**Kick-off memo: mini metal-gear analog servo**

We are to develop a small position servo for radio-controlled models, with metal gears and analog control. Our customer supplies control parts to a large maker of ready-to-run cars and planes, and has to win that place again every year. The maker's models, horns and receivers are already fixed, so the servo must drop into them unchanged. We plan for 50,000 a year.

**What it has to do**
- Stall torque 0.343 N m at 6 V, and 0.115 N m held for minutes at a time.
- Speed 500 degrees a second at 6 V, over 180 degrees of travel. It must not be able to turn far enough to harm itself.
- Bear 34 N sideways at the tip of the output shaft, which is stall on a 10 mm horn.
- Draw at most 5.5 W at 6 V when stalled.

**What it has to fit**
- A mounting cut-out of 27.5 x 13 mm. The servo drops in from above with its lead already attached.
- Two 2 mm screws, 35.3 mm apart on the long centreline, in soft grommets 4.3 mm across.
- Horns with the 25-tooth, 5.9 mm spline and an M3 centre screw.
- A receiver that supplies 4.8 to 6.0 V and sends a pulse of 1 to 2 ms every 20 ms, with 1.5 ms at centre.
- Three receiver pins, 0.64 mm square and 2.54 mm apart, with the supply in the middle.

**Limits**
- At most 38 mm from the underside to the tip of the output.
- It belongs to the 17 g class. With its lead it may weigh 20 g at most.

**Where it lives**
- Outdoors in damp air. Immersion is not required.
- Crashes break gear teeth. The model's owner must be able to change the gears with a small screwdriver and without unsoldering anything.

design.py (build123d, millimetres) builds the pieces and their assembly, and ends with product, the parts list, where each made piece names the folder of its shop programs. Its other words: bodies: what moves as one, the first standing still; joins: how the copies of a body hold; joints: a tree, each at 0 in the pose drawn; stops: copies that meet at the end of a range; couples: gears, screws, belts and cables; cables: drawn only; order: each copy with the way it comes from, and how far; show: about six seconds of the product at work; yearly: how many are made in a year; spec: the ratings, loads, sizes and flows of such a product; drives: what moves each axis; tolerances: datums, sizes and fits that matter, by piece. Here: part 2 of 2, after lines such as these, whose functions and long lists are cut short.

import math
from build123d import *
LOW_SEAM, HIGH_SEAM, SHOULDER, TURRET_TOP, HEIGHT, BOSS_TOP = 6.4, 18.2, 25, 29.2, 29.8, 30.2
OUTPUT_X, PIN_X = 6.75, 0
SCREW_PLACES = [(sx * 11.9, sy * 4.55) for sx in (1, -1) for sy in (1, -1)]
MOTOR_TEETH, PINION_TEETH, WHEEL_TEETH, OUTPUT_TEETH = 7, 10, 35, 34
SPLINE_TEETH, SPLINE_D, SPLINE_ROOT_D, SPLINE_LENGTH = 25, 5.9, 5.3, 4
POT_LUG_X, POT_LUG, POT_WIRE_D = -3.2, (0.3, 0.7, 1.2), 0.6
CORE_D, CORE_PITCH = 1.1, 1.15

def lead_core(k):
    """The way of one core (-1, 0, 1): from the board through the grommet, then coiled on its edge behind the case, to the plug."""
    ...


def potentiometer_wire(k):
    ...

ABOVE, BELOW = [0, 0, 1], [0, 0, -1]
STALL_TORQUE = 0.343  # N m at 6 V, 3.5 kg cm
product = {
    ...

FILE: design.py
    "couples": [
        {"follows": "third gear", "drive": "output", "ratio": -OUTPUT_TEETH / PINION_TEETH, "between": ["Third pinion-1", "Output gear-1"]},
        {"follows": "second gear", "drive": "third gear", "ratio": -WHEEL_TEETH / PINION_TEETH, "between": ["Second pinion-1", "Third wheel-1"]},
        {"follows": "first gear", "drive": "second gear", "ratio": -WHEEL_TEETH / PINION_TEETH, "between": ["First pinion-1", "Second wheel-1"]},
        {"follows": "rotor", "drive": "first gear", "ratio": -WHEEL_TEETH / MOTOR_TEETH, "between": ["Motor pinion-1", "First wheel-1"]},
    ],
    # Behind the bridge's and the lead's 0.2 ohm, at 208 : 1 and 72%: 0.298 N m and 60 deg in 0.139 s at 4.8 V, 0.377 N m and 0.11 s at 6 V.
    "drives": [{"joint": "output", "by": ["Motor can-1", "Motor rotor-1"], "rated": 0.115, "peak": STALL_TORQUE, "speed": 500, "brake": False}],
    # Supply rail: 4.8 to 6 V from the receiver, 0.92 A at stall, on the red and brown cores (26 AWG) to J1.
    # Reference rail: 2.5 V, 0.5 mA, from the servo chip U1 to the potentiometer.
    # Command: pulses of 1 to 2 ms at 50 Hz on the orange core, to U1. There is no stop button: cutting the supply stops it.
    # Motor: H-bridge Q1 to Q4 (4 A), which U1 switches one diagonal at a time, through the two tabs that are soldered into the board.
    # Potentiometer: three wires to RV1; its wiper, with a share of the coasting motor's voltage for damping, is U1's position input.
    "cables": [
        *[{"d": CORE_D, "finish": f"{colour} plastic", "through": lead_core(k)} for k, colour in ((-1, "orange"), (0, "red"), (1, "brown"))],
        *[{"d": POT_WIRE_D, "finish": f"{colour} plastic", "through": potentiometer_wire(k)} for k, colour in ((-1, "blue"), (0, "yellow"), (1, "red"))],
    ],
    # Teeth, pin and stem are greased. The output is pressed onto the stem while an anvil in the empty bay backs the stem's lower end.
    # The potentiometer follows at mid travel, in plain view, and the wires are soldered from the board's underside
    "order": [
        {"put": ["Middle case-1"]},
        {"put": ["Lower outer ring-1", "Lower inner ring-1"], "from": ABOVE, "travel": 6},
        {"put": ["Gear pin-1"], "from": ABOVE, "travel": 6},
        {"group": "motor", "steps": [{"put": ["Motor can-1", "Motor rotor-1"]}, {"put": ["Motor pinion-1"], "from": ABOVE, "travel": 5}]},
        {"put": ["@motor"], "from": BELOW, "travel": 18},
        {"put": ["Output stem-1"], "from": ABOVE, "travel": 10},
        *[step for n in ("First", "Second", "Third") for step in (
            {"group": f"{n.lower()} gear", "steps": [{"put": [f"{n} wheel-1"]}, {"put": [f"{n} pinion-1"], "from": ABOVE, "travel": 5}]},
            {"put": [f"@{n.lower()} gear"], "from": ABOVE, "travel": 14})],
        {"group": "output", "steps": [
            {"put": ["Spline shaft-1"]},
            {"put": ["Collar-1"], "from": BELOW, "travel": 10},
            {"put": ["Upper inner ring-1", "Upper outer ring-1"], "from": BELOW, "travel": 10},
            {"put": ["Output gear-1"], "from": BELOW, "travel": 8}]},
        {"put": ["@output"], "from": ABOVE, "travel": 10},
        {"put": ["Top cover-1"], "from": ABOVE, "travel": 18},
        {"put": ["Potentiometer body-1", "Potentiometer rotor-1"], "from": BELOW, "travel": 14},
        {"put": ["Control board-1"], "from": BELOW, "travel": 6},
        {"put": ["Grommet-1"], "from": BELOW, "travel": 6},
        {"put": ["Plug-1"], "from": ABOVE, "travel": 10},
        {"put": ["Bottom cover-1"], "from": BELOW, "travel": 8},
        {"put": [f"Case screw-{n + 1}" for n in range(len(SCREW_PLACES))], "from": BELOW, "travel": 25},
        {"put": ["Label-1"], "from": ABOVE, "travel": 12},
    ],
    "show": [
        {"move": {"output": 60}, "seconds": 1},
        {"move": {"output": -60}, "seconds": 1.4},
        {"move": {"output": 88}, "seconds": 1.4},
        {"move": {"output": -88}, "seconds": 1.6},
        {"move": {"output": 0}, "seconds": 1},
    ],
    "spec": {"size": [None, None, HEIGHT + SPLINE_LENGTH], "grams": 17, "volts": 6, "watts": 5.5, "mates": [["Spline shaft-1", "M3"]],
             "loads": [{"joint": "output", "newton_metres": STALL_TORQUE},
                       {"on": "Spline shaft-1", "newtons": 34, "way": [0, 1, 0], "at": [OUTPUT_X, 0, HEIGHT + SPLINE_LENGTH]}]},  # stall on a 10 mm horn
}
